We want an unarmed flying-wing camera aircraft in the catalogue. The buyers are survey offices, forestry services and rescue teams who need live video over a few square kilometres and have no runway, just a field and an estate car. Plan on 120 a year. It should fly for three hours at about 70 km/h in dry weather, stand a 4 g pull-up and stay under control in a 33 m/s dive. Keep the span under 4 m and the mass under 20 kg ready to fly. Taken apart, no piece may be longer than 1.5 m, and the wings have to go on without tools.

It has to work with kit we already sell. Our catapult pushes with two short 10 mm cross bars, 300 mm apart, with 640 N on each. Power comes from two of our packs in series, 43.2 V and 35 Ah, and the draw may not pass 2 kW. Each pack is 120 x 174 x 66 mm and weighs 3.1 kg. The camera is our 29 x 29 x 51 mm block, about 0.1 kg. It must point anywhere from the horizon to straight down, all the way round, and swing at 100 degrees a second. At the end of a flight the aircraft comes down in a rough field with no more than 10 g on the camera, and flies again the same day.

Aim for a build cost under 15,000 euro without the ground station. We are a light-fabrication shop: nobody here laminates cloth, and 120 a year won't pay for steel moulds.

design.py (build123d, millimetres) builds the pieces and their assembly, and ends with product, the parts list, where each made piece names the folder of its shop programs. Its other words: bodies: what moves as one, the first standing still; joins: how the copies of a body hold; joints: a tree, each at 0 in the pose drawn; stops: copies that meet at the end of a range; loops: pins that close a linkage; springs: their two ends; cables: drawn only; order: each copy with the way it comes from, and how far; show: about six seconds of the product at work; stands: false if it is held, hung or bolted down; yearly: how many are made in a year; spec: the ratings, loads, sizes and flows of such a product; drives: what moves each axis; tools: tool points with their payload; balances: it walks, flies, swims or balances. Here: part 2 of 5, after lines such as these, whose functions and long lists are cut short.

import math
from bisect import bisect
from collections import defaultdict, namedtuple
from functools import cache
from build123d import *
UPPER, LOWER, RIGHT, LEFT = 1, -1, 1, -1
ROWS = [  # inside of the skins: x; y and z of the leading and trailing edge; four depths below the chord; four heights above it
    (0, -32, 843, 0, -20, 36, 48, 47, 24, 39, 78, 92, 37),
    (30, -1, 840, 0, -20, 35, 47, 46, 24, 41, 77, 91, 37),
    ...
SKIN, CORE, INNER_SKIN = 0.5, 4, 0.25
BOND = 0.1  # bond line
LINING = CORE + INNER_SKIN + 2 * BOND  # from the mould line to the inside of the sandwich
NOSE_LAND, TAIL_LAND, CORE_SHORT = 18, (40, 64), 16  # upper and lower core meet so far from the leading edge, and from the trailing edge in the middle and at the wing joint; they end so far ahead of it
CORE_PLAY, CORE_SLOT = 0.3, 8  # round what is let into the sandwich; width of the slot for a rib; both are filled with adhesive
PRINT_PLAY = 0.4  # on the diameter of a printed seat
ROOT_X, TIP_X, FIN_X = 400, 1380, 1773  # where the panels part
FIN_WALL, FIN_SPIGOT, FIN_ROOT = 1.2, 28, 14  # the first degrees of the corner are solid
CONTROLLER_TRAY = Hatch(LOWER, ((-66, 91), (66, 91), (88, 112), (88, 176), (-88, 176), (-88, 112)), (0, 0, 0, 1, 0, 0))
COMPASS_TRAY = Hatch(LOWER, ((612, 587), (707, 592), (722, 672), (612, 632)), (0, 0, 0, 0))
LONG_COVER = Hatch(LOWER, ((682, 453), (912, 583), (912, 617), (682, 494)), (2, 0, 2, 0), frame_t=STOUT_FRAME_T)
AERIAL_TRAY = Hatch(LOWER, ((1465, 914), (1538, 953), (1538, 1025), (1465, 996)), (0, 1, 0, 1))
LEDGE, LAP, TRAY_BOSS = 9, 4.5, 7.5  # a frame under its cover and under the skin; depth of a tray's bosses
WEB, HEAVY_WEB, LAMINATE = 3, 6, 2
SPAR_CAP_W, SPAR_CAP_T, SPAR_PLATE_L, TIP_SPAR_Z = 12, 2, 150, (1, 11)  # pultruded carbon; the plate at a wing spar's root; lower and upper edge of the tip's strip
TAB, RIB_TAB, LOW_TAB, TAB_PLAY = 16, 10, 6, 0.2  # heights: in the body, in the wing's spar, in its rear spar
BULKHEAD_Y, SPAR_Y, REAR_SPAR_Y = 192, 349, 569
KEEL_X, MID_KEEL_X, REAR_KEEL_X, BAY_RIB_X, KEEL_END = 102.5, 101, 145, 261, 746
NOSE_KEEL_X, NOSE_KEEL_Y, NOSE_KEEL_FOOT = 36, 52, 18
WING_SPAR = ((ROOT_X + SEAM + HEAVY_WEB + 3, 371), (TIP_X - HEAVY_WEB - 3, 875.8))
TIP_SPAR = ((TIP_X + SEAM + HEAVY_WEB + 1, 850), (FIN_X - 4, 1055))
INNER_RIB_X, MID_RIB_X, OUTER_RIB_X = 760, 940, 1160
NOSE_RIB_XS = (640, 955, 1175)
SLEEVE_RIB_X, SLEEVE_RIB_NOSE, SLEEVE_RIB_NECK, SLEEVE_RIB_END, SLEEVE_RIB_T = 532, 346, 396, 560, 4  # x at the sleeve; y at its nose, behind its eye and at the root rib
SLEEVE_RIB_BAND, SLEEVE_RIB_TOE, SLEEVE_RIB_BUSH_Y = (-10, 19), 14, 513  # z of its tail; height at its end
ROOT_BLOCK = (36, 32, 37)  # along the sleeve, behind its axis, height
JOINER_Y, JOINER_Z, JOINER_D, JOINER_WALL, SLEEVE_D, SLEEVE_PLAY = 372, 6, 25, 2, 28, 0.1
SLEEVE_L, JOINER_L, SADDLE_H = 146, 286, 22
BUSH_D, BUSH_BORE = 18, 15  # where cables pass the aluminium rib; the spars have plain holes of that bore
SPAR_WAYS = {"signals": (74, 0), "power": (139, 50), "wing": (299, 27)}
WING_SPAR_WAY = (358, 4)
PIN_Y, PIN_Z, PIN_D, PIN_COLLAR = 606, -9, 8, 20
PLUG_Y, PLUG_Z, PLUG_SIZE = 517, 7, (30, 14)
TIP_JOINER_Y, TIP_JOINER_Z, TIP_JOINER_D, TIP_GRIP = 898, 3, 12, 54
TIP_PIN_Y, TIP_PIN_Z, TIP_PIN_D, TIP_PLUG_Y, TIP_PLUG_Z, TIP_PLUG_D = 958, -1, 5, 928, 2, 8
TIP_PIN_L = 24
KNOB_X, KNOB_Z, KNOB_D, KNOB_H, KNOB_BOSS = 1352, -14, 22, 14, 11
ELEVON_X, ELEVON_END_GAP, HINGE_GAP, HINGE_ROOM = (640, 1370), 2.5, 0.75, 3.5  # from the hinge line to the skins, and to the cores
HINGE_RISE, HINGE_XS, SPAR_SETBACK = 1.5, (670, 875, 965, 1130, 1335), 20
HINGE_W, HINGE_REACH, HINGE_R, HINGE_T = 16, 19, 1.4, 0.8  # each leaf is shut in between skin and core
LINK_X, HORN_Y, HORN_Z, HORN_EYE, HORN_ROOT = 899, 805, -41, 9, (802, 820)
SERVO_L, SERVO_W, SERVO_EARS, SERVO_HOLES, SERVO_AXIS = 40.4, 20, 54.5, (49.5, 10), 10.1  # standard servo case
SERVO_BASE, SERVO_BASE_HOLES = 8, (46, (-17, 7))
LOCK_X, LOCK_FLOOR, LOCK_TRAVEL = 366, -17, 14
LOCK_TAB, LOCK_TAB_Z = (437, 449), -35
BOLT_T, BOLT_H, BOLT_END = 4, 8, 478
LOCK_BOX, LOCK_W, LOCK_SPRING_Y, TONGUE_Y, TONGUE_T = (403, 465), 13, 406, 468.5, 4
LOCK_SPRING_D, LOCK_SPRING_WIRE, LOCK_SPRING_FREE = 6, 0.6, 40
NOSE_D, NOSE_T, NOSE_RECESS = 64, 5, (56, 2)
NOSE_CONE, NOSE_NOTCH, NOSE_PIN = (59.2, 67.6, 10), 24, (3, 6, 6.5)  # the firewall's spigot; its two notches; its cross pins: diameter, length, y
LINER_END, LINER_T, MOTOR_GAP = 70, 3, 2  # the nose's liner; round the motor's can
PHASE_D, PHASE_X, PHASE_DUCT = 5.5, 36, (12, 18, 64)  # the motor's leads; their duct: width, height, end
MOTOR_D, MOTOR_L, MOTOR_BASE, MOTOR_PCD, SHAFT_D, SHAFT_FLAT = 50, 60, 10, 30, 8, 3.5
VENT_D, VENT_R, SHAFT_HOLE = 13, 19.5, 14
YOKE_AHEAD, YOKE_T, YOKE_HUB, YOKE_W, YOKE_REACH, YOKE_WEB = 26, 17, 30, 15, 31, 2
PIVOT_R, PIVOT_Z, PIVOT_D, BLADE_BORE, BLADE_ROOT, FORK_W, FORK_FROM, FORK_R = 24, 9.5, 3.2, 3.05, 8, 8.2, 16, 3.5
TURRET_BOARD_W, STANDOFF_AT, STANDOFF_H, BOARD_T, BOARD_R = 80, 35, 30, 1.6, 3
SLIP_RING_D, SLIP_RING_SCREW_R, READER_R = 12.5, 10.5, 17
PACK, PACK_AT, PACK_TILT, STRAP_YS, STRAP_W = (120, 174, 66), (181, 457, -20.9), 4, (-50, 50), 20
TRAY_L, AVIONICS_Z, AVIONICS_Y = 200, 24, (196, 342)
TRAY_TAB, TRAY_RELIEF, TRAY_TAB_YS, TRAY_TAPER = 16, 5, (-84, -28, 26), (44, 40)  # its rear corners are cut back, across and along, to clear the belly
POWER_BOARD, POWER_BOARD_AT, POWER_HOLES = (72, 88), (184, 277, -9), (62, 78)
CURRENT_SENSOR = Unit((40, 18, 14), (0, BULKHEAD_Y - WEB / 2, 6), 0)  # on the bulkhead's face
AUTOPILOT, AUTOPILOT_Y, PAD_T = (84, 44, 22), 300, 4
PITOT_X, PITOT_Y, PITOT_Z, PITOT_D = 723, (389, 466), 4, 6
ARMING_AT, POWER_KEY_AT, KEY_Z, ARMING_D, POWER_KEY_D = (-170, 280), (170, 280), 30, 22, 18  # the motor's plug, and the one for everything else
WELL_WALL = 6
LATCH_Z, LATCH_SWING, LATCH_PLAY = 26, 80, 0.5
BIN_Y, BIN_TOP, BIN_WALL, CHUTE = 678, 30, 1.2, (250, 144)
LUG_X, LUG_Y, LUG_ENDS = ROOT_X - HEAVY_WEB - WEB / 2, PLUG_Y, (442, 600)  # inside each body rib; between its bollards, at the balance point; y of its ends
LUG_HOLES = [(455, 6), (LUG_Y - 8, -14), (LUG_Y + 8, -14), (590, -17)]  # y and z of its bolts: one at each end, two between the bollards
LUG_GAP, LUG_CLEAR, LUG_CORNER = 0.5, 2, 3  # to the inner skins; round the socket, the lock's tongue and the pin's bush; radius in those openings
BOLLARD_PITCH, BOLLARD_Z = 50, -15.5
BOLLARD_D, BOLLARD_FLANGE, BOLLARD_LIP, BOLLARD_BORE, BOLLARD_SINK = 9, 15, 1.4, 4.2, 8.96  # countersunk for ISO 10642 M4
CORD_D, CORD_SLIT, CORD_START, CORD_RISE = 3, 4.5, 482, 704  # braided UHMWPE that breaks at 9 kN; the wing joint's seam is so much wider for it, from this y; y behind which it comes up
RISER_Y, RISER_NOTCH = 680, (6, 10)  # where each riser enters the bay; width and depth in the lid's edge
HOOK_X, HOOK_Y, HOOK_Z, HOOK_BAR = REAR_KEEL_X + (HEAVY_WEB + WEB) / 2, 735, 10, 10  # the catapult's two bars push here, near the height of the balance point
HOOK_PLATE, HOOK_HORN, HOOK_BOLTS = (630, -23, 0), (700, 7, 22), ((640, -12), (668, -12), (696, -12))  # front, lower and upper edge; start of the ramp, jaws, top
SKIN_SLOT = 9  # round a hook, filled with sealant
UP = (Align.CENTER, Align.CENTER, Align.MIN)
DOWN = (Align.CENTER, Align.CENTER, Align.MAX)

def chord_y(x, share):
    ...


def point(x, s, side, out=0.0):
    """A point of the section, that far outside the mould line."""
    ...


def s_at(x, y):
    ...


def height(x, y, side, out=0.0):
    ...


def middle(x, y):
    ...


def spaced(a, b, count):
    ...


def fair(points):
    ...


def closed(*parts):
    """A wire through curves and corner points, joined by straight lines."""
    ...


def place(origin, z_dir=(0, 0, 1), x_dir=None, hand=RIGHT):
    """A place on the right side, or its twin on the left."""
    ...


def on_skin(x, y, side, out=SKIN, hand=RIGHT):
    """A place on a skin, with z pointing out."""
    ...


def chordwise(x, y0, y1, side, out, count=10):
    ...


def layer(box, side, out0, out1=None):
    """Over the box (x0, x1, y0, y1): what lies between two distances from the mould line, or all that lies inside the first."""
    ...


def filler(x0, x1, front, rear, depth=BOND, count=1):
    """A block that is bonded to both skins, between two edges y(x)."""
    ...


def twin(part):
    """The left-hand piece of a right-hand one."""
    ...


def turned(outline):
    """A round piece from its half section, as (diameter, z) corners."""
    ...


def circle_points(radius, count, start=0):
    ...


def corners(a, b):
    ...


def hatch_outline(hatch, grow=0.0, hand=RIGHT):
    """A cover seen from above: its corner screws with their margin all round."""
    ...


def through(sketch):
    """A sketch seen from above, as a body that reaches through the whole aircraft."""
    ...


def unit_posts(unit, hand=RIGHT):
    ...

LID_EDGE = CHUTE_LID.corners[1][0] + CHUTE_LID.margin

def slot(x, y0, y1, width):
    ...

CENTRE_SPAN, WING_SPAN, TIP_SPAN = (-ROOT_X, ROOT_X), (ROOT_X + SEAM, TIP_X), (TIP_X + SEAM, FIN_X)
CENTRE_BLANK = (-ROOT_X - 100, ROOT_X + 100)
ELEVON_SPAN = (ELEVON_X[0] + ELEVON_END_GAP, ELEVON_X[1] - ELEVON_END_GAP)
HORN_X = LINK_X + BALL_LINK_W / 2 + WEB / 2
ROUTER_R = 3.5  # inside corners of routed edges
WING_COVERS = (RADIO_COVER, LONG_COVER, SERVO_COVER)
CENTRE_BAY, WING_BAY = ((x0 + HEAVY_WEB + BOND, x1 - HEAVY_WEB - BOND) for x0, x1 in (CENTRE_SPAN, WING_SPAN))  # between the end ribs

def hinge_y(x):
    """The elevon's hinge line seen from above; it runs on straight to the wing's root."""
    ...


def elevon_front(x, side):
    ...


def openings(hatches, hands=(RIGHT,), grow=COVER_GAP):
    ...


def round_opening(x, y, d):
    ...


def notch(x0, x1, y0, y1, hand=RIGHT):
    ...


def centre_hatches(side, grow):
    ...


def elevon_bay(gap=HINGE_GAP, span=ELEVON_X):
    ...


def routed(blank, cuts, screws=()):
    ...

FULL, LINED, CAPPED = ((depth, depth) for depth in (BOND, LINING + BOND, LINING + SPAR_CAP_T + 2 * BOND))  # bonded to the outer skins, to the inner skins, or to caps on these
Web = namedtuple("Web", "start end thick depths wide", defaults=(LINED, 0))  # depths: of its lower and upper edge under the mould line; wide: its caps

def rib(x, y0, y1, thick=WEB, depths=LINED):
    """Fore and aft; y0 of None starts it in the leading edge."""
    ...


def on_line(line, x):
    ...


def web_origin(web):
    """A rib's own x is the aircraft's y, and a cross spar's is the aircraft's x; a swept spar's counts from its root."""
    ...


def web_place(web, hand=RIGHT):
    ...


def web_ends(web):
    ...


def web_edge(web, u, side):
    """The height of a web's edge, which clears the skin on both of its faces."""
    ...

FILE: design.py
def web_plate(web, holes=(), windows=(), tabs=()):
    """holes: (x, diameter) half-way up, or (x, diameter, y); windows and tabs: (x, y, length, height), and an angle if they are tilted."""
    u0, u1 = web_ends(web)
    nose = web.start[0] == web.end[0] and s_at(*web.start) < 0.12
    us = [u0 + (u1 - u0) * t ** (2 if nose else 1) for t in spaced(0, 1, max(round((u1 - u0) / 14), 16 if nose else 4))]
    with BuildPart() as plate:
        with BuildSketch():
            add(Face(closed(fair([(u, web_edge(web, u, LOWER)) for u in us]), fair([(u, web_edge(web, u, UPPER)) for u in us[::-1]]))))
            for features, mode in ((tabs, Mode.ADD), (windows, Mode.SUBTRACT)):
                for u, z, length, high, *tilt in features:
                    with Locations((u, z)):
                        Rectangle(length, high, *tilt, mode=mode)
            for u, d, *z in holes:
                with Locations((u, z[0] if z else round((web_edge(web, u, UPPER) + web_edge(web, u, LOWER)) / 2))):
                    Circle(d / 2, mode=Mode.SUBTRACT)
        extrude(amount=web.thick)
    return plate.part


def behind(spar, x, thick=WEB, way=1):
    """y at which a rib at x ends just behind (or ahead of) a swept spar."""
    slope = on_line(spar, 1) - on_line(spar, 0)
    return on_line(spar, x) + way * (spar.thick / 2 * math.hypot(1, slope) + thick / 2 * slope + BOND)


def cap_notches(web, spar):
    """Where a rib passes a spar's two caps."""
    spot, sin, cos = crossing(web, spar)
    return [(along(web, spot), web_edge(spar, along(spar, spot), side) + side * (5 - 0.6), (SPAR_CAP_W + web.thick * cos) / sin + 1, 10) for side in (UPPER, LOWER)]


def spar_cap(spar, side):
    """A straight strip, which takes the curve of its web as it is bonded on."""
    u0, u1 = web_ends(spar)
    edge = [(u, web_edge(spar, u, side) + side * BOND) for u in spaced(u0, u1, round((u1 - u0) / 14))]
    with BuildPart() as cap:
        with BuildSketch():
            add(Face(closed(fair(edge), fair([(u, z + side * SPAR_CAP_T) for u, z in edge[::-1]]))))
        extrude(amount=SPAR_CAP_W, dir=(0, 0, 1))
    return cap.part


def along(web, spot):
    """A web's own x at a place of the aircraft."""
    origin, way = web_origin(web)
    return (Vector(spot) - origin).dot(way)


def crossing(a, b):
    """Where two webs cross, and the sine and cosine of the angle between them."""
    (p, s), (q, t) = web_origin(a), web_origin(b)
    sin = s.cross(t).Z
    return p + s * ((q - p).cross(t).Z / sin), abs(sin), abs(s.dot(t))


def tenon(web, into, high, z=None):
    """The tab by which a web sits in another that it meets aslant, and the mortice that takes it."""
    spot, sin, cos = crossing(web, into)
    z = round(middle(spot.X, spot.Y)) if z is None else z
    through_ = (into.thick / 2 - web.thick / 2 * cos) / sin - BOND
    u = along(web, spot)
    way = -1 if u < sum(web_ends(web)) / 2 else 1
    return (u + way * (through_ - 6), z, 12, high), (along(into, spot), z, (web.thick + into.thick * cos) / sin + TAB_PLAY, high + TAB_PLAY)


def tenons(web, *others):
    return [tenon(web, into, high)[0] for into, high in others]


def tenon_holes(into, high, *webs_):
    return [tenon(web, into, high)[1] for web in webs_]


def hinge_notches(spar):
    """A hinge's leaf is shut in between the spar and the lower skin, so that it cannot peel."""
    (u0, u1), notches = web_ends(spar), []
    reach = (spar.start[1] - hinge_y(spar.start[0])) * HINGE_WAY.X
    for x in HINGE_XS:
        a, b = (max(((leaf_place(x, math.copysign(1, reach)) * Pos(reach + k * WEB / 2, way * HINGE_W / 2, HINGE_T - HINGE_R)).position for k in (-1, 1)), key=lambda spot: spot.Z) for way in (-1, 1))
        (ua, za), (ub, zb) = ((along(spar, (spot.X, spot.Y)), spot.Z) for spot in (a, b))
        if u0 < ua < u1:
            notches.append(((ua + ub) / 2, (za + zb) / 2 + 0.03 - 2, HINGE_W + 1, 4, math.degrees(math.atan((zb - za) / (ub - ua)))))
    return notches


INNER_FACE = ROOT_X - HEAVY_WEB
MAIN_SPAR = Web((-INNER_FACE, SPAR_Y), (INNER_FACE, SPAR_Y), HEAVY_WEB, CAPPED, SPAR_CAP_W)
REAR_SPAR = Web((WEB - INNER_FACE, REAR_SPAR_Y), (INNER_FACE - WEB, REAR_SPAR_Y), HEAVY_WEB)  # its tabs pass through the bridle lugs
BULKHEAD = Web((WEB / 2 - KEEL_X, BULKHEAD_Y), (KEEL_X - WEB / 2, BULKHEAD_Y), WEB)
FRONT_KEEL = rib(KEEL_X, BULKHEAD_Y - WEB / 2, SPAR_Y - HEAVY_WEB / 2)
NOSE_KEEL = rib(NOSE_KEEL_X, NOSE_KEEL_Y, BULKHEAD_Y - WEB / 2)
MID_KEEL = rib(MID_KEEL_X, SPAR_Y + HEAVY_WEB / 2, REAR_SPAR_Y - HEAVY_WEB / 2, HEAVY_WEB)
REAR_KEEL = rib(REAR_KEEL_X, REAR_SPAR_Y + HEAVY_WEB / 2, KEEL_END, HEAVY_WEB)
BAY_RIB = rib(BAY_RIB_X, SPAR_Y + HEAVY_WEB / 2, REAR_SPAR_Y - HEAVY_WEB / 2, HEAVY_WEB)
BAY_RIB_FOOT = rib(BAY_RIB_X, SPAR_Y + 11, 505, HEAVY_WEB, (BOND, 2 * LINING))  # let into the sandwich, under the tabs of the battery's tray
BODY_RIB = rib(ROOT_X - HEAVY_WEB / 2, None, CORD_RISE, HEAVY_WEB, FULL)
BRIDLE_LUG = rib(LUG_X, *LUG_ENDS, depths=(LINING + LUG_GAP, LINING + LUG_GAP))
ROOT_RIB = rib(WING_SPAN[0] + HEAVY_WEB / 2, None, chord_y(ROOT_X, 0.96), HEAVY_WEB, FULL)
END_RIB = rib(TIP_X - HEAVY_WEB / 2, None, chord_y(TIP_X, 0.93), HEAVY_WEB, FULL)
TIP_ROOT_RIB = rib(TIP_SPAN[0] + HEAVY_WEB / 2, None, chord_y(TIP_X, 0.95), HEAVY_WEB, FULL)
WING_MAIN_SPAR, TIP_MAIN_SPAR = Web(*WING_SPAR, HEAVY_WEB, CAPPED, SPAR_CAP_W), Web(*TIP_SPAR, WEB)
SPAR_PLATE = Web(*[tuple((web_place(WING_MAIN_SPAR) * Pos(u, 0, HEAVY_WEB + BOND + LAMINATE / 2)).position)[:2] for u in (0, SPAR_PLATE_L)], LAMINATE, tuple(depth + 0.3 for depth in CAPPED))
WING_REAR_SPAR = Web(*[(x, hinge_y(x) - SPAR_SETBACK) for x in (WING_BAY[0] + 1, WING_BAY[1] - 1)], WEB, FULL)
SLEEVE_RIB_LINE = ((JOINER_Y, SLEEVE_RIB_X), (SLEEVE_RIB_END, WING_SPAN[0] + HEAVY_WEB))  # x over y
SLEEVE_RIB, SLEEVE_RIB_EYE = (Web(*[(on_line(SLEEVE_RIB_LINE, y), y) for y in (SLEEVE_RIB_NOSE, end)], SLEEVE_RIB_T, depths) for end, depths in ((SLEEVE_RIB_END, LINED), (SLEEVE_RIB_NECK, FULL)))
SLEEVE_RIB_BUSH = (along(SLEEVE_RIB, (on_line(SLEEVE_RIB_LINE, SLEEVE_RIB_BUSH_Y), SLEEVE_RIB_BUSH_Y)), sum(SLEEVE_RIB_BAND) / 2)
INNER_NOSE_RIB, MID_NOSE_RIB, OUTER_NOSE_RIB = (rib(x, None, behind(WING_MAIN_SPAR, x, way=-1)) for x in NOSE_RIB_XS)
INNER_RIB, MID_RIB, OUTER_RIB = (rib(x, behind(WING_MAIN_SPAR, x), behind(WING_REAR_SPAR, x, way=-1)) for x in (INNER_RIB_X, MID_RIB_X, OUTER_RIB_X))
ELEVON_RIB_XS = (ELEVON_SPAN[0] + WEB / 2, HORN_X, ELEVON_SPAN[1] - WEB / 2)
ELEVON_ROOT_RIB, HORN_RIB, ELEVON_END_RIB = (rib(x, elevon_front(x, UPPER) + 1, chord_y(x, 0.9 if x == HORN_X else 0.94), depths=FULL) for x in ELEVON_RIB_XS)
TAB_Z, TAB_Z_HIGH, TAB_Z_TOP, TAB_Z_TAIL = -12, 30, 54, 22  # the tabs by which keels and ribs sit in the spars
SLEEVE_RIB_TOE_Z = SLEEVE_RIB_BAND[0] + SLEEVE_RIB_TOE / 2
REAR_TAB_Z = -5
REAR_MORTICE = (REAR_SPAR_Y, REAR_TAB_Z, HEAVY_WEB + 1.4, TAB + TAB_PLAY)  # in body rib and bridle lug
BOLLARDS = [(LUG_Y + way * BOLLARD_PITCH / 2, BOLLARD_Z) for way in (-1, 1)]
SLEEVE_HOLE = (JOINER_Y, SLEEVE_D + BOND, JOINER_Z)
TIP_HOLES = [(TIP_JOINER_Y, TIP_JOINER_D + 0.3, TIP_JOINER_Z), (TIP_PLUG_Y, TIP_PLUG_D + BOND, TIP_PLUG_Z), (TIP_PIN_Y, TIP_PIN_D + 0.2, TIP_PIN_Z)]


def joint_windows(play):
    """For the plug and for the lock's tongue."""
    return [(PLUG_Y, PLUG_Z, PLUG_SIZE[0] + 0.4, PLUG_SIZE[1] + 0.4), (TONGUE_Y, LOCK_FLOOR + BOLT_H / 2, TONGUE_T + play, BOLT_H + 6 + play)]


def end_tabs(z):
    """By which a spar sits in the two body ribs."""
    return [(hand * INNER_FACE, z, 2 * (HEAVY_WEB - 0.5), TAB) for hand in (RIGHT, LEFT)]


def tab(y, z, thick=HEAVY_WEB):
    return y, z, thick + 0.02, TAB


def mortices(*ribs):
    return [(hand * x, z, thick + 0.2, TAB + 0.2) for x, thick, z in ribs for hand in (RIGHT, LEFT)]


def pairs(*holes):
    return [(hand * x, *rest) for x, *rest in holes for hand in (RIGHT, LEFT)]


def on_tray(y):
    spot = (Pos(PACK_AT) * Rot(-PACK_TILT, 0, 0) * Pos(0, y, -LAMINATE / 2)).position
    return spot.Y, spot.Z


def tray_mortices():
    return [(*on_tray(y), TRAY_TAB + TAB_PLAY, LAMINATE + TAB_PLAY, -PACK_TILT) for y in TRAY_TAB_YS]


def tray_reliefs():
    """A round relief at each end of those mortices."""
    return [(u, TRAY_RELIEF, z) for y in TRAY_TAB_YS for way in (-1, 1) for u, z in [on_tray(y + way * (TRAY_TAB / 2 - 1))]]


def make_main_spar():  # the web between two carbon caps
    return web_plate(MAIN_SPAR, [(0, 84, 12), *pairs((68, 36, 44), (138, 44, 8), (200, 56, 14), *[(x, BUSH_BORE, z) for x, z in SPAR_WAYS.values()])],
                     mortices((MID_KEEL_X, HEAVY_WEB, TAB_Z), (MID_KEEL_X, HEAVY_WEB, TAB_Z_TOP), (KEEL_X, WEB + 1.2, TAB_Z_HIGH), (BAY_RIB_X, HEAVY_WEB, 8)), end_tabs(8))


LATCH_FEET = [(way * SERVO_BASE_HOLES[0] / 2 - SERVO_L / 2 + SERVO_AXIS, LATCH_Z + dz) for dz in SERVO_BASE_HOLES[1] for way in (-1, 1)]


def make_rear_spar():
    return web_plate(REAR_SPAR, [(0, 30, -22), *pairs((70, 30, 4), (180, 32)), *[(x, 3.4, z) for x, z in LATCH_FEET]],
                     mortices(*[(x, HEAVY_WEB, z) for x, z in ((MID_KEEL_X, TAB_Z), (MID_KEEL_X, TAB_Z_HIGH), (REAR_KEEL_X, TAB_Z), (REAR_KEEL_X, TAB_Z_TAIL), (BAY_RIB_X, 0))]), end_tabs(REAR_TAB_Z))


def make_bulkhead():  # keeps the motor's air and spray from the autopilot
    return web_plate(BULKHEAD, [(0, 8, 40), *pairs((80, 8, 38)), *[(post.X, 3.4, post.Z) for post in unit_posts(CURRENT_SENSOR)]], mortices((NOSE_KEEL_X, WEB, TAB_Z_HIGH)))


def make_nose_keel():  # ties the motor's mount to the bulkhead
    below = [(BULKHEAD_Y, NOSE_KEEL_FOOT - 50, 2 * BULKHEAD_Y, 100)]
    with BuildPart() as keel:
        add(web_plate(NOSE_KEEL, [(150, 20, 38)], below, [tab(BULKHEAD_Y, TAB_Z_HIGH, WEB)]))
        add(web_plate(rib(NOSE_KEEL_X, NOSE_KEEL_Y, LINER_END - BOND, depths=FULL), windows=below))  # sits in the liner's slot
    return keel.part


def make_front_keel():
    return web_plate(FRONT_KEEL, [(235, 44, -2), (300, 48, -4), (298, 26, 43), (262, 8, 33)], cap_notches(FRONT_KEEL, MAIN_SPAR), [tab(SPAR_Y, TAB_Z_HIGH)])


def make_mid_keel():
    return web_plate(MID_KEEL, [(388, 36, 20), (450, 44, 14), (437, 16, 55), (520, 60, 16), *tray_reliefs()], tray_mortices() + cap_notches(MID_KEEL, MAIN_SPAR),
                     [tab(y, z) for y, z in ((SPAR_Y, TAB_Z), (SPAR_Y, TAB_Z_TOP), (REAR_SPAR_Y, TAB_Z), (REAR_SPAR_Y, TAB_Z_HIGH))])


def make_rear_keel():
    return web_plate(REAR_KEEL, [(604, 36, 2), *[(y, 4.5, z) for y, z in HOOK_BOLTS]], tabs=[tab(REAR_SPAR_Y, TAB_Z), tab(REAR_SPAR_Y, TAB_Z_TAIL)])


def make_bay_rib():
    holes = [SLEEVE_HOLE, (430, 44, 16), (490, 44, 10), (541, 34, 3), *tray_reliefs()]
    with BuildPart() as rib_:
        add(web_plate(BAY_RIB, holes, tray_mortices() + cap_notches(BAY_RIB, MAIN_SPAR), [tab(SPAR_Y, 8), tab(REAR_SPAR_Y, 0)]))
        add(web_plate(BAY_RIB_FOOT, holes, tray_mortices()))
    return rib_.part


def make_body_rib():  # the pin's bush floats in its hole, and is bonded on the same gauge as the wing's sleeve and pin
    groove = BODY_RIB._replace(depths=(CORD_D + 0.3, BOND))
    with BuildPart() as rib_:
        add(web_plate(BODY_RIB, [SLEEVE_HOLE, (PIN_Y, PIN_D + 4.8, PIN_Z), (305, 22), (425, 26), *[(y, 4.5, z) for y, z in LUG_HOLES]],
                      [*joint_windows(1.2), (SPAR_Y, 8, HEAVY_WEB + 1.4, TAB + 0.2), REAR_MORTICE]))  # the tabs bear on their edges
        with BuildSketch():  # a pocket for each bollard, and the riser's groove from there to the trailing edge
            add(Face(closed((BOLLARDS[0][0], -50), (CORD_RISE + 1, -50), fair([(y, web_edge(groove, y, LOWER)) for y in spaced(CORD_RISE + 1, BOLLARDS[0][0], 12)]))))
            with Locations(*[(y, z - 10) for y, z in BOLLARDS]):
                SlotCenterToCenter(20, BOLLARD_FLANGE + 2, rotation=90)
                Polygon((0, -6), (34, -6), (0, 7), align=None)
        extrude(amount=HEAVY_WEB, mode=Mode.SUBTRACT)
    return rib_.part


def make_root_rib():
    toe = tenon(SLEEVE_RIB, ROOT_RIB, SLEEVE_RIB_TOE, SLEEVE_RIB_TOE_Z)[1]
    return web_plate(ROOT_RIB, [SLEEVE_HOLE, (PIN_Y, PIN_D + BOND, PIN_Z), (315, 26), (425, 34), *[(y, 10.5, z) for y, z in LUG_HOLES]], [*joint_windows(0.3), toe, *tenon_holes(ROOT_RIB, RIB_TAB, WING_REAR_SPAR)])


def sleeve_way(web):
    """The room that the sleeve takes in a web which it passes aslant: an ellipse, drawn out by the web's thickness."""
    spot, sin, cos = crossing(web, Web((0, JOINER_Y), (1, JOINER_Y), 0))
    radius, run = SLEEVE_D / 2 + BOND, web.thick * cos / sin
    with BuildSketch() as way:
        with Locations((along(web, spot), JOINER_Z)):
            Rectangle(run, 2 * radius)
            with GridLocations(run, 0, 2, 1):
                Ellipse(radius / sin, radius)
    return way.sketch


def sleeve_rib_window(web):
    return tenon(SLEEVE_RIB, web, SLEEVE_RIB_BAND[1] - SLEEVE_RIB_BAND[0], sum(SLEEVE_RIB_BAND) / 2)[1]


def make_wing_spar():
    """The web between two carbon caps. It rests on two points: its fork on the sleeve, and its window on the sleeve rib. 11 g give 150 N m there, and 150 MPa in the caps."""
    slots = [sleeve_rib_window(WING_MAIN_SPAR), *tenon_holes(WING_MAIN_SPAR, RIB_TAB, INNER_NOSE_RIB, MID_NOSE_RIB, OUTER_NOSE_RIB, INNER_RIB, MID_RIB, OUTER_RIB)]
    holes = [(u, round((web_edge(WING_MAIN_SPAR, u, UPPER) - web_edge(WING_MAIN_SPAR, u, LOWER)) / 2)) for u in range(180, 960, 45) if abs(u - WING_SPAR_WAY[0]) > BUSH_BORE]
    holes = [hole for hole in holes if all(abs(hole[0] - u) > hole[1] / 2 + 10 for u, *_ in slots)]
    with BuildPart() as spar:
        add(web_plate(WING_MAIN_SPAR, [*holes, (WING_SPAR_WAY[0], BUSH_BORE, WING_SPAR_WAY[1])], slots, tenons(WING_MAIN_SPAR, (END_RIB, RIB_TAB))))
        extrude(sleeve_way(WING_MAIN_SPAR), amount=HEAVY_WEB, mode=Mode.SUBTRACT)
    return spar.part


def make_spar_plate():
    """Bonded on the web's front; it bears on the sleeve and the sleeve rib, and takes the shear between them."""
    with BuildPart() as plate:
        add(web_plate(SPAR_PLATE, windows=[sleeve_rib_window(SPAR_PLATE)]))
        extrude(sleeve_way(SPAR_PLATE), amount=LAMINATE, mode=Mode.SUBTRACT)
    return plate.part


def make_wing_rear_spar():
    slots = tenon_holes(WING_REAR_SPAR, LOW_TAB, INNER_RIB, MID_RIB, OUTER_RIB)
    return web_plate(WING_REAR_SPAR, windows=slots + hinge_notches(WING_REAR_SPAR), tabs=tenons(WING_REAR_SPAR, (ROOT_RIB, RIB_TAB), (END_RIB, LOW_TAB)))


def make_sleeve_rib():
    """A beam from the sleeve's outer end, through the spar, to the root rib beside the rear pin. 11 g give 1550 N from the spar, 68 N m and 115 MPa."""
    spot, sin, cos = crossing(SLEEVE_RIB, WING_MAIN_SPAR)
    shoulder = along(SLEEVE_RIB, spot) - (SPAR_CAP_W + SLEEVE_RIB_T * cos) / 2 / sin - BOND
    toe, _, length, _ = tenon(SLEEVE_RIB, ROOT_RIB, SLEEVE_RIB_TOE)[0]
    (low, high), end, knee = SLEEVE_RIB_BAND, toe + length / 2, SLEEVE_RIB_BUSH[0] + BUSH_D
    with BuildPart() as rib_:
        add(web_plate(SLEEVE_RIB_EYE))
        with BuildSketch():
            neck = spaced(web_ends(SLEEVE_RIB_EYE)[1] - 1, shoulder, 4)
            add(Face(closed(fair([(u, web_edge(SLEEVE_RIB, u, LOWER)) for u in neck]), fair([(u, web_edge(SLEEVE_RIB, u, UPPER)) for u in neck[::-1]]))))
            Polygon((shoulder - 1, low), (end, low), (end, low + SLEEVE_RIB_TOE), (end - 20, low + SLEEVE_RIB_TOE), (knee, high), (shoulder - 1, high), align=None)
            with Locations(SLEEVE_RIB_BUSH):
                Circle(BUSH_D / 2, mode=Mode.SUBTRACT)
        extrude(amount=SLEEVE_RIB_T)
        extrude(sleeve_way(SLEEVE_RIB), amount=SLEEVE_RIB_T, mode=Mode.SUBTRACT)
    return rib_.part


def nose_rib(web, hole):
    return web_plate(web, [hole], cap_notches(web, WING_MAIN_SPAR), tenons(web, (WING_MAIN_SPAR, RIB_TAB)))


def box_rib(web, *holes):
    return web_plate(web, holes, cap_notches(web, WING_MAIN_SPAR), tenons(web, (WING_MAIN_SPAR, RIB_TAB), (WING_REAR_SPAR, LOW_TAB)))


def make_inner_nose_rib():
    return nose_rib(INNER_NOSE_RIB, (450, 22))


def make_mid_nose_rib():
    return nose_rib(MID_NOSE_RIB, (622, 16))


def make_outer_nose_rib():
    return nose_rib(OUTER_NOSE_RIB, (742, 12))


def make_inner_rib():
    return box_rib(INNER_RIB, (592, 26), (640, 22), (684, 12))


def make_mid_rib():
    return box_rib(MID_RIB, (684, 20), (724, 18), (762, 12))


def make_outer_rib():
    return box_rib(OUTER_RIB, (796, 14), (836, 12))


def make_end_rib():
    return web_plate(END_RIB, TIP_HOLES, tenon_holes(END_RIB, RIB_TAB, WING_MAIN_SPAR) + tenon_holes(END_RIB, LOW_TAB, WING_REAR_SPAR))


def make_tip_root_rib():
    return web_plate(TIP_ROOT_RIB, TIP_HOLES)


def make_tip_spar():  # a pultruded carbon strip on edge
    with BuildPart() as spar:
        with Locations((0, TIP_SPAR_Z[0])):
            Box(web_ends(TIP_MAIN_SPAR)[1], TIP_SPAR_Z[1] - TIP_SPAR_Z[0], WEB, align=Align.MIN)
    return spar.part


def make_elevon_root_rib():
    return web_plate(ELEVON_ROOT_RIB)


def make_elevon_end_rib():
    return web_plate(ELEVON_END_RIB)


def make_horn():
    """The elevon's middle rib, which reaches out through the lower skin."""
    top = web_edge(HORN_RIB, HORN_ROOT[1], LOWER) + 6
    with BuildPart() as horn:
        add(web_plate(HORN_RIB))
        with BuildSketch():
            Polygon((HORN_ROOT[0], top), (HORN_ROOT[0], top - 9), (HORN_Y - HORN_EYE / 2, HORN_Z), (HORN_Y + HORN_EYE / 2, HORN_Z), (HORN_ROOT[1], top - 9), (HORN_ROOT[1], top), align=None)
            with Locations((HORN_Y, HORN_Z)):
                Circle(HORN_EYE / 2)
                Circle(1.6, mode=Mode.SUBTRACT)
        extrude(amount=WEB)
    return horn.part


# ================================================================ Cores and inner skins
# Body and wings are sandwich shells: each skin is bonded over its whole face to a moulded core of rigid polyurethane foam, 150 kg/m3, and that to an
# inner skin, in a vacuum bag and with a tough polyurethane adhesive. Tips, elevons and the wings' tails are solid foam between their skins.
# The sandwich has a bending stiffness of 9000 N mm, so the widest bay, 210 between the spars, buckles at 10 MPa. The carbon caps carry the bending:
# the skins see 2 MPa at 4 g, and 4 MPa more when they are 30 K warmer than at bonding. Foam and polycarbonate grow alike with heat.
def nose_land(x):
    return chord_y(x, 0) + NOSE_LAND


def tail_land(x):
    return chord_y(x, 1) - TAIL_LAND[0] - (TAIL_LAND[1] - TAIL_LAND[0]) * (x / ROOT_X) ** 2


def rear_spar_face(x):
    return behind(WING_REAR_SPAR, x, 0, -1)


def core_loft(span, side, step, rear):
    """One shell's core, which thickens to meet the other's along the leading edge, and in the body along the trailing edge too."""
    sections = []
    for x in spaced(*span, round((span[1] - span[0]) / step)):
        end = chord_y(x, 1) - CORE_SHORT if rear is tail_land else rear(x)
        outer = [point(x, s, side, -BOND) for s in spaced(0, s_at(x, end), 20)]
        tail = [(x, y, middle(x, y)) for y in (end, rear(x)) if rear is tail_land]
        sections.append(closed(fair(outer), *tail, fair(chordwise(x, rear(x), nose_land(x), side, -BOND - CORE, 16)), (x, nose_land(x), outer[0][2])))
    return Solid.make_loft(sections)


def inner_loft(span, side, step, rear):
    sections = [[chordwise(x, nose_land(x) + 1, rear(x) - 1, side, out, 16) for out in (-LINING, INNER_SKIN - LINING)] for x in spaced(span[0] + CORE_PLAY, span[1] - CORE_PLAY, round((span[1] - span[0]) / step))]
    return Solid.make_loft([closed(fair(inner), fair(outer[::-1])) for inner, outer in sections])


def centre_lining(blank, side, *more):
    """Core and inner skin stop at the nose's liner, and round all that is bonded to the outer skin."""
    cuts = [notch(-ROOT_X / 2, ROOT_X / 2, -LINER_END, LINER_END + BOND), *centre_hatches(side, LAP + CORE_PLAY), *more]
    if side == LOWER:
        cuts += [hatch_outline(CONTROLLER_TRAY, CORE_PLAY), *[slot(hand * BAY_RIB_X, BAY_RIB_FOOT.start[1] - 2, BAY_RIB_FOOT.end[1] + 2, CORE_SLOT) for hand in (RIGHT, LEFT)]]
    else:
        cuts += [round_opening(*spot, d + 2 * (WELL_WALL + CORE_PLAY)) for spot, d in ((ARMING_AT, ARMING_D), (POWER_KEY_AT, POWER_KEY_D))]
        cuts += [notch(LID_EDGE - LEDGE, HOOK_X + SKIN_SLOT / 2, HOOK_HORN[0] - 2, HOOK_Y + 20, hand) for hand in (RIGHT, LEFT)]
    with BuildPart() as lining:
        add(blank(CENTRE_BLANK, side, 10, tail_land))
        Box(2 * (CENTRE_BAY[1] - CORE_PLAY * (blank is inner_loft)), 6 * ROOT_X, ROOT_X, mode=Mode.INTERSECT)
    return routed(lining.part, cuts)

def wing_lining(blank, side, hand):
    with BuildSketch() as eye:  # the sleeve rib's eye, and the end of the sleeve
        way = web_origin(SLEEVE_RIB)[1]
        with Locations(Pos(SLEEVE_RIB_EYE.end) * Rot(0, 0, math.degrees(math.atan2(way.Y, way.X))) * Pos(1, 0)):
            RectangleRounded(100, CORE_SLOT, ROUTER_R, align=(Align.MAX, Align.CENTER))
        add(notch(SLEEVE_RIB_X - 10, WING_SPAN[0] + SLEEVE_L + 14, JOINER_Y - 70, JOINER_Y + 12))
    cuts = [eye.sketch] + [notch(PITOT_X - 11, PITOT_X + 11, PITOT_Y[0], chord_y(PITOT_X, 0) + 27)] * (hand == RIGHT)
    if side == LOWER:
        cuts += [*openings(WING_COVERS, grow=LAP + CORE_PLAY), hatch_outline(COMPASS_TRAY, CORE_PLAY), round_opening(KNOB_X, TIP_JOINER_Y, KNOB_BOSS + 1),
                 notch(ROOT_X - 10, WING_BAY[0] + 10, TONGUE_Y - CORE_SLOT / 2, TONGUE_Y + CORE_SLOT / 2)]
        if blank is inner_loft:  # ahead of the long cover, the core alone backs the leading edge
            cuts.append(hatch_outline(LONG_COVER, LAP + CORE_PLAY).moved(Pos(0, -30)))
    part = routed(blank(WING_BAY, side, 28, rear_spar_face), cuts)
    return part if hand == RIGHT else twin(part)


def make_centre_upper_core():
    return centre_lining(core_loft, UPPER)


def make_centre_lower_core():
    return centre_lining(core_loft, LOWER)


def make_centre_upper_inner_skin():
    return centre_lining(inner_loft, UPPER, notch(-LID_EDGE, LID_EDGE, BIN_Y, ROWS[0][2]))


def make_centre_lower_inner_skin():
    return centre_lining(inner_loft, LOWER)


def make_right_wing_upper_core():
    return wing_lining(core_loft, UPPER, RIGHT)


def make_right_wing_lower_core():
    return wing_lining(core_loft, LOWER, RIGHT)


def make_right_wing_upper_inner_skin():
    return wing_lining(inner_loft, UPPER, RIGHT)


def make_right_wing_lower_inner_skin():
    return wing_lining(inner_loft, LOWER, RIGHT)


def make_left_wing_upper_core():
    return wing_lining(core_loft, UPPER, LEFT)


def make_left_wing_lower_core():
    return wing_lining(core_loft, LOWER, LEFT)


def make_left_wing_upper_inner_skin():
    return wing_lining(inner_loft, UPPER, LEFT)


def make_left_wing_lower_inner_skin():
    return wing_lining(inner_loft, LOWER, LEFT)


def leaf_pockets(way):
    with BuildPart() as pockets:
        with Locations(*[leaf_place(x, way) * Pos(0, 0, HINGE_T - HINGE_R + BOND / 2) for x in HINGE_XS]):
            Box(2 * HINGE_REACH + 1, HINGE_W + 1, 4, align=DOWN)
    return pockets.part


@cache
def make_right_tail_core():
    """Fills the wing behind its rear spar, and backs the hinges' fixed leaves."""
    with BuildPart() as core:
        add(filler(*WING_BAY, lambda x: behind(WING_REAR_SPAR, x, 0), lambda x: chord_y(x, 1) - CORE_SHORT, count=34))
        add(through(elevon_bay(HINGE_ROOM, (ELEVON_X[0] - CORE_PLAY, TIP_X + 10))), mode=Mode.SUBTRACT)
        add(leaf_pockets(-1), mode=Mode.SUBTRACT)
        add(through(notch(ROOT_X - 10, WING_BAY[0] + 4, PIN_Y - PIN_COLLAR / 2 - 2, PIN_Y + PIN_COLLAR / 2 + 2)), mode=Mode.SUBTRACT)  # for the pin's collar
    return core.part


@cache
def make_right_elevon_core():
    """Its foot reaches forward over the hinges' leaves; the bevel above it leaves room to swing up."""
    sections = []
    for x in (ELEVON_SPAN[0] + WEB + BOND, ELEVON_SPAN[1] - WEB - BOND):
        toe, end = hinge_y(x) + HINGE_ROOM, chord_y(x, 1) - CORE_SHORT - CORE
        sections.append(closed(fair(chordwise(x, elevon_front(x, UPPER), end, UPPER, -BOND)), fair(chordwise(x, end, toe, LOWER, -BOND)), (x, toe, middle(x, toe))))
    with BuildPart() as core:
        add(Solid.make_loft(sections, ruled=True))
        add(leaf_pockets(1), mode=Mode.SUBTRACT)
        with Locations((HORN_X, HORN_RIB.end[1] + BOND)):
            Box(WEB + 2 * BOND, 100, 100, align=(Align.CENTER, Align.MAX, Align.CENTER), mode=Mode.SUBTRACT)
    return core.part


def tip_spar_groove():  # filled with adhesive above the strip
    with BuildPart() as groove:
        with Locations(web_place(TIP_MAIN_SPAR) * Pos(-10, TIP_SPAR_Z[0] - BOND, -BOND)):
            Box(web_ends(TIP_MAIN_SPAR)[1] + 10, 30, WEB + 2 * BOND, align=Align.MIN)
    return groove.part


def aerial_pocket():
    xs, ys = zip(*AERIAL_TRAY.corners)
    with BuildPart() as pocket:
        add(through(hatch_outline(AERIAL_TRAY, CORE_PLAY)))
        split(bisect_by=Plane(on_skin(sum(xs) / 4, sum(ys) / 4, LOWER, -TRAY_BOSS - 1.5)))
    return pocket.part


@cache
def make_right_tip_core():
    ends = (TIP_SPAN[0] + HEAVY_WEB + BOND, FIN_X - FIN_SPIGOT - BOND)
    block = [(x, behind(TIP_MAIN_SPAR, x, 0, -1) - CORE_PLAY) for x in (TIP_X, TIP_X + TIP_GRIP + 2 + CORE_PLAY)]
    with BuildPart() as core:
        add(Solid.make_loft([closed(fair([point(x, s, side, -BOND) for side, shares in ((UPPER, spaced(0.97, 0, 20)), (LOWER, spaced(0, 0.97, 20)[1:])) for s in shares])) for x in ends], ruled=True))
        with BuildSketch():  # for the joiner's block, for the aerial's plug and lead, and for the dowel
            Polygon(*block, *[(x, TIP_JOINER_Y + TIP_JOINER_D + CORE_PLAY) for x, _ in block[::-1]], align=None)
            with Locations((TIP_X, TIP_PLUG_Y)):
                Rectangle(2 * (AERIAL_TRAY.corners[0][0] - TIP_X), TIP_PLUG_D + 1)
            with Locations((TIP_X, TIP_PIN_Y)):
                Rectangle(TIP_PIN_L + 2, TIP_PIN_D + 2)
        extrude(amount=50, both=True, mode=Mode.SUBTRACT)
        add([tip_spar_groove(), aerial_pocket()], mode=Mode.SUBTRACT)
    return core.part


def make_left_tail_core():
    return twin(make_right_tail_core())


def make_left_elevon_core():
    return twin(make_right_elevon_core())


def make_left_tip_core():
    return twin(make_right_tip_core())


# ================================================================ Wing joints, locks and tip joints
SADDLE_L = INNER_FACE - BAY_RIB_X - HEAVY_WEB / 2 - 1


def make_rear_pin():
    return turned([(0, -3), (PIN_COLLAR, -3), (PIN_COLLAR, 0), (PIN_D - 0.04, 0), (PIN_D - 0.04, 21), (PIN_D - 3, 24), (0, 24)])


def make_pin_bush():
    return turned([(PIN_D, -10), (PIN_COLLAR, -10), (PIN_COLLAR, 0), (PIN_D + 4, 0), (PIN_D + 4, HEAVY_WEB - 0.5), (PIN_D + 3, HEAVY_WEB), (PIN_D + 1, HEAVY_WEB), (PIN_D, HEAVY_WEB - 0.5)])


def make_lock_tongue():
    reach, high = WING_SPAN[0] + HEAVY_WEB - LOCK_X, BOLT_H + 6
    with BuildPart() as tongue:
        with BuildSketch() as outline:
            with Locations(((reach - 7) / 2, 0)):
                Rectangle(reach + 7, high)
            chamfer(outline.vertices().group_by(Axis.X)[0], 2)
            with Locations((reach + 3, 0)):  # shoulders behind the root rib
                Rectangle(6, high + 7)
            Rectangle(BOLT_T + 1.2, BOLT_H + 1.4, mode=Mode.SUBTRACT)
        extrude(amount=TONGUE_T)
    return tongue.part


def make_lock_bolt():
    tab, end, drop = LOCK_TAB[1] - LOCK_TAB[0], BOLT_END - LOCK_TAB[0], LOCK_TAB_Z - LOCK_FLOOR
    with BuildPart() as bolt:
        with BuildSketch() as outline:
            Polygon((0, drop), (tab, drop), (tab, 0), (end - 2, 0), (end, 1.5), (end, BOLT_H - 1.5), (end - 2, BOLT_H), (0, BOLT_H), align=None)
            fillet(outline.vertices().group_by(Axis.Y)[0], 3)
        extrude(amount=BOLT_T)
    return bolt.part


def make_lock_housing():
    y0, y1, seat = (y - LOCK_TAB[0] for y in (*LOCK_BOX, LOCK_SPRING_Y))
    with BuildPart() as housing:
        with Locations(((y0 + y1) / 2, 0)):
            Box(y1 - y0, LOCK_W, BOLT_H + 3, align=UP)
        with Locations((seat / 2, 0)):  # the spring's chamber
            Box(-seat, LOCK_SPRING_D + 0.8, BOLT_H + 0.5, align=UP, mode=Mode.SUBTRACT)
        with Locations((y1, 0)):  # the bolt's guide
            Box(2 * y1, BOLT_T + 0.5, BOLT_H + 0.5, align=UP, mode=Mode.SUBTRACT)
    return housing.part


def make_lock_spring():
    return tube(LOCK_SPRING_D, LOCK_SPRING_D - 2 * LOCK_SPRING_WIRE, LOCK_TAB[0] - LOCK_SPRING_Y)


def make_sleeve_saddle():
    """Bonds a sleeve to the main spar along its whole length; z runs along the sleeve."""
    with BuildPart() as saddle:
        with BuildSketch():
            with Locations((SPAR_Y + HEAVY_WEB / 2 + BOND - JOINER_Y, 0)):
                Rectangle(JOINER_Y - SPAR_Y - 12, SADDLE_H, align=(Align.MIN, Align.CENTER))
            Circle(SLEEVE_D / 2 + BOND, mode=Mode.SUBTRACT)
        extrude(amount=SADDLE_L / 2, both=True)
    return saddle.part


def make_root_block():
    """Beds the spar's fork on the sleeve and ties it to the root rib; about the sleeve's axis, on the rib's face."""
    (length, back, high), face = ROOT_BLOCK, WING_SPAN[0] + HEAVY_WEB
    with BuildPart() as block:
        with BuildSketch():
            Polygon(*[(x, behind(WING_MAIN_SPAR, face + x, 0) - JOINER_Y) for x in (BOND, length)], (length, back), (BOND, back), align=None)
        extrude(amount=high / 2, both=True)
        Cylinder(SLEEVE_D / 2 + BOND, 3 * length, rotation=(0, 90, 0), mode=Mode.SUBTRACT)
    return block.part


def make_bridle_lug():
    """Bonded and bolted inside the body rib. It carries two bollards, and takes the rib's bending across their pockets. x is the aircraft's y."""
    _, tongue_z, wide, high = joint_windows(2 * LUG_CLEAR)[1]
    with BuildPart() as lug:
        add(web_plate(BRIDLE_LUG, [(y, BOLLARD_BORE, z) for y, z in LUG_HOLES + BOLLARDS], [REAR_MORTICE]))
        with BuildSketch():  # a window for the wing's socket, and notches for the lock's tongue and the pin's bush
            with Locations((PLUG_Y, PLUG_Z)):
                RectangleRounded(PLUG_SIZE[0] + 2 * LUG_CLEAR, PLUG_SIZE[1] + 2 * LUG_CLEAR, LUG_CORNER)
            with Locations((TONGUE_Y, tongue_z - high / 2)):
                RectangleRounded(wide, 2 * high, LUG_CORNER)
            with Locations((PIN_Y, PIN_Z)):
                Circle(PIN_COLLAR / 2 + LUG_CLEAR)
        extrude(amount=WEB, mode=Mode.SUBTRACT)
    return lug.part


def make_bollard():  # a riser's spliced eye lies round its turned barrel, and meets no cut edge
    lip = HEAVY_WEB - BOLLARD_LIP
    return turned([(BOLLARD_BORE, 0), (BOLLARD_D, 0), (BOLLARD_D, lip - 1), (BOLLARD_D + 2, lip), (BOLLARD_FLANGE - 0.8, lip), (BOLLARD_FLANGE, lip + 0.4), (BOLLARD_FLANGE, HEAVY_WEB), (BOLLARD_SINK, HEAVY_WEB), (BOLLARD_BORE, HEAVY_WEB - (BOLLARD_SINK - BOLLARD_BORE) / 2)])


def make_launch_hook():
    """Bolted to the rear keel; its mouth opens aft above the back, so that the aircraft flies off the catapult's bar. x is the aircraft's y."""
    (front, low, high), (ramp, jaws, top) = HOOK_PLATE, HOOK_HORN
    with BuildPart() as hook:
        with BuildSketch() as outline:
            Polygon((front, low), (HOOK_Y + jaws, low), (HOOK_Y + jaws, top), (HOOK_Y - HOOK_BAR, top), (ramp, high), (front, high), align=None)
            fillet(outline.vertices(), 3)
            with Locations((HOOK_Y + HOOK_BAR, HOOK_Z)):
                SlotCenterToCenter(2 * HOOK_BAR, HOOK_BAR + 0.5, mode=Mode.SUBTRACT)
            with Locations(*HOOK_BOLTS):
                Circle(2.1, mode=Mode.SUBTRACT)
        extrude(amount=WEB)
    return hook.part


def joiner_block(x0, x1, spar, depth):
    """Bonded to both skins and to the back of a spar."""
    with BuildPart() as block:
        add(filler(x0, x1, lambda x: behind(spar._replace(thick=max(spar.thick, spar.wide + 1)), x, 0), lambda x: TIP_JOINER_Y + TIP_JOINER_D, depth))
        if spar.wide:  # a tongue between the caps
            add(filler(x0 + 1, x1 - 3, lambda x: behind(spar, x, 0), lambda x: behind(spar, x, 0) + SPAR_CAP_W / 2, spar.depths[0] + 1))
        with Locations(place((TIP_X, TIP_JOINER_Y, TIP_JOINER_Z), (1, 0, 0))):
            Cylinder((TIP_JOINER_D + PRINT_PLAY) / 2, 4 * TIP_GRIP, mode=Mode.SUBTRACT)
    return block.part


@cache
def make_right_joiner_socket():
    with BuildPart() as socket:
        add(joiner_block(TIP_X - TIP_GRIP - 6, TIP_X - HEAVY_WEB, WING_MAIN_SPAR, LINING + BOND))
        with Locations((KNOB_X, TIP_JOINER_Y, KNOB_Z)):  # the knob's seat, which passes the skin
            Cylinder(KNOB_BOSS / 2, 9, align=UP)
            Cylinder(2.9, TIP_JOINER_Z - KNOB_Z, align=UP, mode=Mode.SUBTRACT)
    return socket.part


@cache
def make_right_joiner_block():
    return joiner_block(TIP_SPAN[0] + HEAVY_WEB, TIP_X + TIP_GRIP + 2, TIP_MAIN_SPAR, BOND)


def make_tip_joiner():  # bonded with the tip in place and the knob drawn up
    with BuildPart() as joiner:
        Cylinder(TIP_JOINER_D / 2, 2 * TIP_GRIP)
        chamfer(joiner.edges().filter_by(GeomType.CIRCLE), 1)
        with Locations(place((0, 0, KNOB_X - TIP_X), (1, 0, 0))):
            Cylinder(2.5, 2 * TIP_JOINER_D, mode=Mode.SUBTRACT)  # M5
    return joiner.part


def make_servo_mount():
    """About the middle of the servo's case; the ears lie on z = 0."""
    floor, back, front = -SERVO_W / 2 - SERVO_BASE, SERVO_BASE_HOLES[1][0] - 6, SERVO_BASE_HOLES[1][1] + 4.5
    with BuildPart() as mount:
        with Locations((0, floor + SERVO_BASE / 2, back)):
            Box(SERVO_EARS + 5, SERVO_BASE, front - back, align=UP)
        with Locations((0, -SERVO_BASE / 2, 0)):
            Box(SERVO_EARS + 5, SERVO_W + SERVO_BASE, 10, align=DOWN)
        chamfer(mount.edges().filter_by(Axis.Z).group_by(Axis.Y)[-1], 4)
        Box(SERVO_L + 2 * PRINT_PLAY, SERVO_W + 2 * PRINT_PLAY, 30, mode=Mode.SUBTRACT)
        with Locations(*mount_inserts()):
            Cylinder(2, SERVO_BASE, align=DOWN, mode=Mode.SUBTRACT)
    return mount.part


def mount_inserts():
    feet = [place((way * SERVO_BASE_HOLES[0] / 2, -SERVO_W / 2 - SERVO_BASE, z), (0, -1, 0)) for z in SERVO_BASE_HOLES[1] for way in (-1, 1)]
    return [Pos(p) for p in corners(*SERVO_HOLES)] + feet


def make_pitot_holder():
    with BuildPart() as holder:
        add(filler(PITOT_X - 10, PITOT_X + 10, lambda x: chord_y(x, 0) + 5, lambda x: chord_y(x, 0) + 19))
        with Locations(place((PITOT_X, PITOT_Y[1], PITOT_Z), (0, 1, 0))):
            Cylinder((PITOT_D + PRINT_PLAY) / 2, 100, mode=Mode.SUBTRACT)
    return holder.part


def key_well(x, y, d):
    with BuildPart() as well:
        with Locations((x, y, KEY_Z + 8)):
            Cylinder(d / 2 + WELL_WALL, 40, align=UP)
            Cylinder((d + PRINT_PLAY) / 2, 40, align=UP, mode=Mode.SUBTRACT)
        add(layer((x - 25, x + 25, y - 25, y + 25), UPPER, -BOND), mode=Mode.INTERSECT)
    return well.part


def make_arming_well():
    return twin(key_well(-ARMING_AT[0], ARMING_AT[1], ARMING_D))


def make_power_well():
    return key_well(*POWER_KEY_AT, POWER_KEY_D)


def chute_bay(grow, under, top):
    """The parachute's room, from the belly to that far under the back."""
    box = (-CHUTE[0] / 2 - 6, CHUTE[0] / 2 + 6, BIN_Y - CHUTE[1] / 2 - 8, BIN_Y + CHUTE[1] / 2 + 6)
    with BuildPart() as bay:
        with BuildSketch(Plane.XY.offset(top)):
            with Locations((0, BIN_Y)):
                RectangleRounded(CHUTE[0] + 2 * grow, CHUTE[1] + 2 * grow, 8 + grow)
        extrude(amount=-130)
        add(layer(box, LOWER, -LINING - (BOND if grow else 0)), mode=Mode.INTERSECT)
        add(layer(box, UPPER, -under), mode=Mode.INTERSECT)
    return bay.part


def make_parachute_bin():  # a smooth wall round the bag, bonded to the belly
    with BuildPart() as bin_:
        add(chute_bay(0.5 + BIN_WALL, 4, BIN_TOP))
        with BuildSketch():
            with Locations((0, BIN_Y)):
                RectangleRounded(CHUTE[0] + 1, CHUTE[1] + 1, 8.5)
        extrude(amount=100, both=True, mode=Mode.SUBTRACT)
        with Locations(*pairs((CHUTE[0] / 2, RISER_Y, height(CHUTE[0] / 2, RISER_Y, UPPER) - 10))):  # for the risers
            Box(10, RISER_NOTCH[0], 20, align=UP, mode=Mode.SUBTRACT)
    return bin_.part


TRAY_W = BAY_RIB_X - MID_KEEL_X - HEAVY_WEB - 2 * BOND


def make_battery_tray():  # its tabs in keel and rib carry the pack through the parachute's opening shock
    with BuildPart() as tray:
        with BuildSketch():
            side = [(TRAY_W / 2, -TRAY_L / 2), (TRAY_W / 2, TRAY_L / 2 - TRAY_TAPER[1]), (TRAY_W / 2 - TRAY_TAPER[0], TRAY_L / 2)]
            Polygon(*side, *[(-x, y) for x, y in side[::-1]], align=None)
            with Locations(*[(0, y) for y in TRAY_TAB_YS]):
                Rectangle(TRAY_W + 2 * HEAVY_WEB, TRAY_TAB)
            with GridLocations(PACK[0] + 2, STRAP_YS[1] - STRAP_YS[0], 2, 2):
                SlotOverall(STRAP_W + 5, 3, rotation=90, mode=Mode.SUBTRACT)
            with GridLocations(56, 56, 2, 3):
                RectangleRounded(46, 38, 8, mode=Mode.SUBTRACT)
        extrude(amount=LAMINATE)
    return tray.part


def make_battery_stop():
    with BuildPart() as stop:
        with BuildSketch(Plane.XZ):
            Polygon((0, 0), (11, 0), (11, 2), (3, 16), (1, 16), (0, 14), align=None)
        extrude(amount=25, both=True)
    return stop.part


def make_avionics_tray():
    with BuildPart() as tray:
        with BuildSketch():
            Rectangle(2 * KEEL_X - WEB - 2 * BOND, AVIONICS_Y[1] - AVIONICS_Y[0])
            with GridLocations(152, 46, 2, 3):
                Circle(16, mode=Mode.SUBTRACT)
        extrude(amount=LAMINATE)
    return tray.part


def slab(length, width, thick, radius):
    with BuildPart() as part:
        with BuildSketch():
            RectangleRounded(length, width, radius)
        extrude(amount=thick)
    return part.part


def make_autopilot_pad():
    return slab(*AUTOPILOT[:2], PAD_T, 3)


def board_blank(length, width, holes):
    with BuildPart() as board:
        with BuildSketch():
            RectangleRounded(length, width, BOARD_R)
            for x, y, d in holes:
                with Locations((x, y)):
                    Circle(d / 2, mode=Mode.SUBTRACT)
        extrude(amount=BOARD_T)
    return board.part


POWER_BOARD_HOLES = [(x, y, 3.2) for x, y in corners(*POWER_HOLES)]
TURRET_BOARD_HOLES = [(x, y, 3.2) for x, y in corners(2 * STANDOFF_AT, 2 * STANDOFF_AT)] + [(0, 0, SLIP_RING_D + 0.5)] + [(x, y, 2.7) for x, y in circle_points(SLIP_RING_SCREW_R, 2)]


def make_power_board():
    return board_blank(*POWER_BOARD, POWER_BOARD_HOLES)


def make_turret_board():
    return board_blank(TURRET_BOARD_W, TURRET_BOARD_W, TURRET_BOARD_HOLES)


def make_left_joiner_socket():
    return twin(make_right_joiner_socket())


def make_left_joiner_block():
    return twin(make_right_joiner_block())


# ================================================================ Propeller; z points forward
def make_firewall():
    (neck, wide, deep), (recess, sunk) = NOSE_CONE, NOSE_RECESS
    with BuildPart() as firewall:
        add(turned([(SHAFT_HOLE, 0), (MOTOR_D + 4, 0), (wide - 3.6, -deep), (wide, -deep), (neck, 0), (NOSE_D, 0), (NOSE_D, NOSE_T - 1), (NOSE_D - 2, NOSE_T), (recess + 0.8, NOSE_T), (recess, NOSE_T - 0.4), (recess, NOSE_T - sunk), (SHAFT_HOLE, NOSE_T - sunk)]))
        with PolarLocations(MOTOR_PCD / 2, 4, 45):  # the motor's four M4 on a circle of 30
            Hole(2.25)
        with PolarLocations(VENT_R, 4):
            Hole(VENT_D / 2)
        Box(2 * wide, NOSE_NOTCH, deep, align=DOWN, mode=Mode.SUBTRACT)  # for the liner's keys and the motor's leads
        with Locations(*nose_pins()):
            Cylinder(NOSE_PIN[0] / 2, 2 * NOSE_PIN[1], align=UP, mode=Mode.SUBTRACT)
    return firewall.part


def nose_pins():
    return [place((0, way * (MOTOR_D / 2 + 0.5), -NOSE_PIN[2]), (0, way, 0)) for way in (1, -1)]


def nose_room(out):
    """All that lies in the nose, up to that far outside the mould line."""
    sections = [closed(fair([point(x, s, side, out) for side, shares in ((UPPER, spaced(0.5, 0, 14)), (LOWER, spaced(0, 0.5, 14)[1:])) for s in shares])) for x in spaced(-130, 130, 26)]
    return Solid.make_loft(sections)


def make_nose_liner():
    """Bonded into both skins across their seam; the firewall is keyed and pinned to it. A duct keeps the motor's leads off the can."""
    (_, wide, deep), (duct_w, duct_h, duct_end), ahead = NOSE_CONE, PHASE_DUCT, place((0, 0, 0), (0, -1, 0))
    from_nose = (Align.CENTER, Align.MIN, Align.CENTER)
    with BuildPart() as liner:
        add(nose_room(-BOND))
        with BuildPart(mode=Mode.INTERSECT):  # behind the spigot, in its bore and in its notches
            with Locations((0, deep + BOND, 0)):
                Box(4 * LINER_END, LINER_END - deep - BOND, 2 * LINER_END, align=from_nose)
            with Locations((0, 1, 0)):
                Box(2 * wide, deep, NOSE_NOTCH - 2 * BOND, align=from_nose)
            with Locations(ahead):
                add(turned([(0, -1), (MOTOR_D + 4.8, -1), (wide - 3.8, -deep), (wide - 3.8, -deep - 1), (0, -deep - 1)]))
        with BuildPart(mode=Mode.SUBTRACT):
            add(nose_room(-BOND - LINER_T))
            with Locations((0, deep + 2 * LINER_T, 0)):
                Box(4 * LINER_END, LINER_END, 2 * LINER_END, align=from_nose, mode=Mode.INTERSECT)
            with Locations((PHASE_X + 4, 0, 0)):
                Box(duct_w + 12, duct_end, duct_h + 4, align=from_nose, mode=Mode.SUBTRACT)
        with Locations(ahead):
            add(turned([(0, 0), (MOTOR_D + 1, 0), (MOTOR_D + 1, 2 - MOTOR_BASE), (MOTOR_D + 2 * MOTOR_GAP, -MOTOR_BASE), (MOTOR_D + 2 * MOTOR_GAP, -LINER_END), (0, -LINER_END)]), mode=Mode.SUBTRACT)
        with BuildSketch():
            near, far = PHASE_X - duct_w / 2, PHASE_X + duct_w / 2
            Polygon((MOTOR_D / 2 - 4, 0), (far, 0), (far, duct_end + 1), (near, duct_end + 1), (near, 2 * deep), (MOTOR_D / 2 - 4, deep), align=None)
        extrude(amount=duct_h / 2, both=True, mode=Mode.SUBTRACT)
        with Locations(*pairs((NOSE_KEEL_X, NOSE_KEEL_Y - BOND, NOSE_KEEL_FOOT - BOND))):
            Box(WEB + 2 * BOND, LINER_END, LINER_END, align=(Align.CENTER, Align.MIN, Align.MIN), mode=Mode.SUBTRACT)
        with Locations(*[ahead * spot * Pos(0, 0, -1) for spot in nose_pins()]):
            Cylinder((NOSE_PIN[0] + BOND) / 2, 2 * NOSE_PIN[1], align=UP, mode=Mode.SUBTRACT)
    return liner.part


def make_propeller_yoke():
    with BuildPart() as yoke:
        with BuildSketch() as outline:
            Circle(YOKE_HUB / 2)
            Rectangle(2 * YOKE_REACH, YOKE_W)
            fillet(outline.vertices().filter_by(lambda v: 1 < abs(v.X) < YOKE_HUB / 2 and abs(v.Y) > 1), 4.5)
            Circle(SHAFT_D / 2, mode=Mode.SUBTRACT)
        extrude(amount=YOKE_T)
        fillet(yoke.edges().filter_by(Axis.Y).group_by(Axis.Z)[0], YOKE_REACH - PIVOT_R)  # room for the folded blades
        with BuildSketch():  # a fork for each blade; the web that is left is its stop
            with PolarLocations(FORK_FROM + 10, 2):
                RectangleRounded(20, FORK_W, FORK_R)
        extrude(amount=YOKE_T - YOKE_WEB, mode=Mode.SUBTRACT)
        with Locations(*[place((x, 0, PIVOT_Z), (0, 1, 0)) for x in (-PIVOT_R, PIVOT_R)]):
            Cylinder(PIVOT_D / 2, 2 * YOKE_W, mode=Mode.SUBTRACT)
        with Locations(place((0, 0, YOKE_T / 2), (0, 1, 0))):  # M4 set screw
            Cylinder(2, YOKE_HUB, align=UP, mode=Mode.SUBTRACT)
    return yoke.part
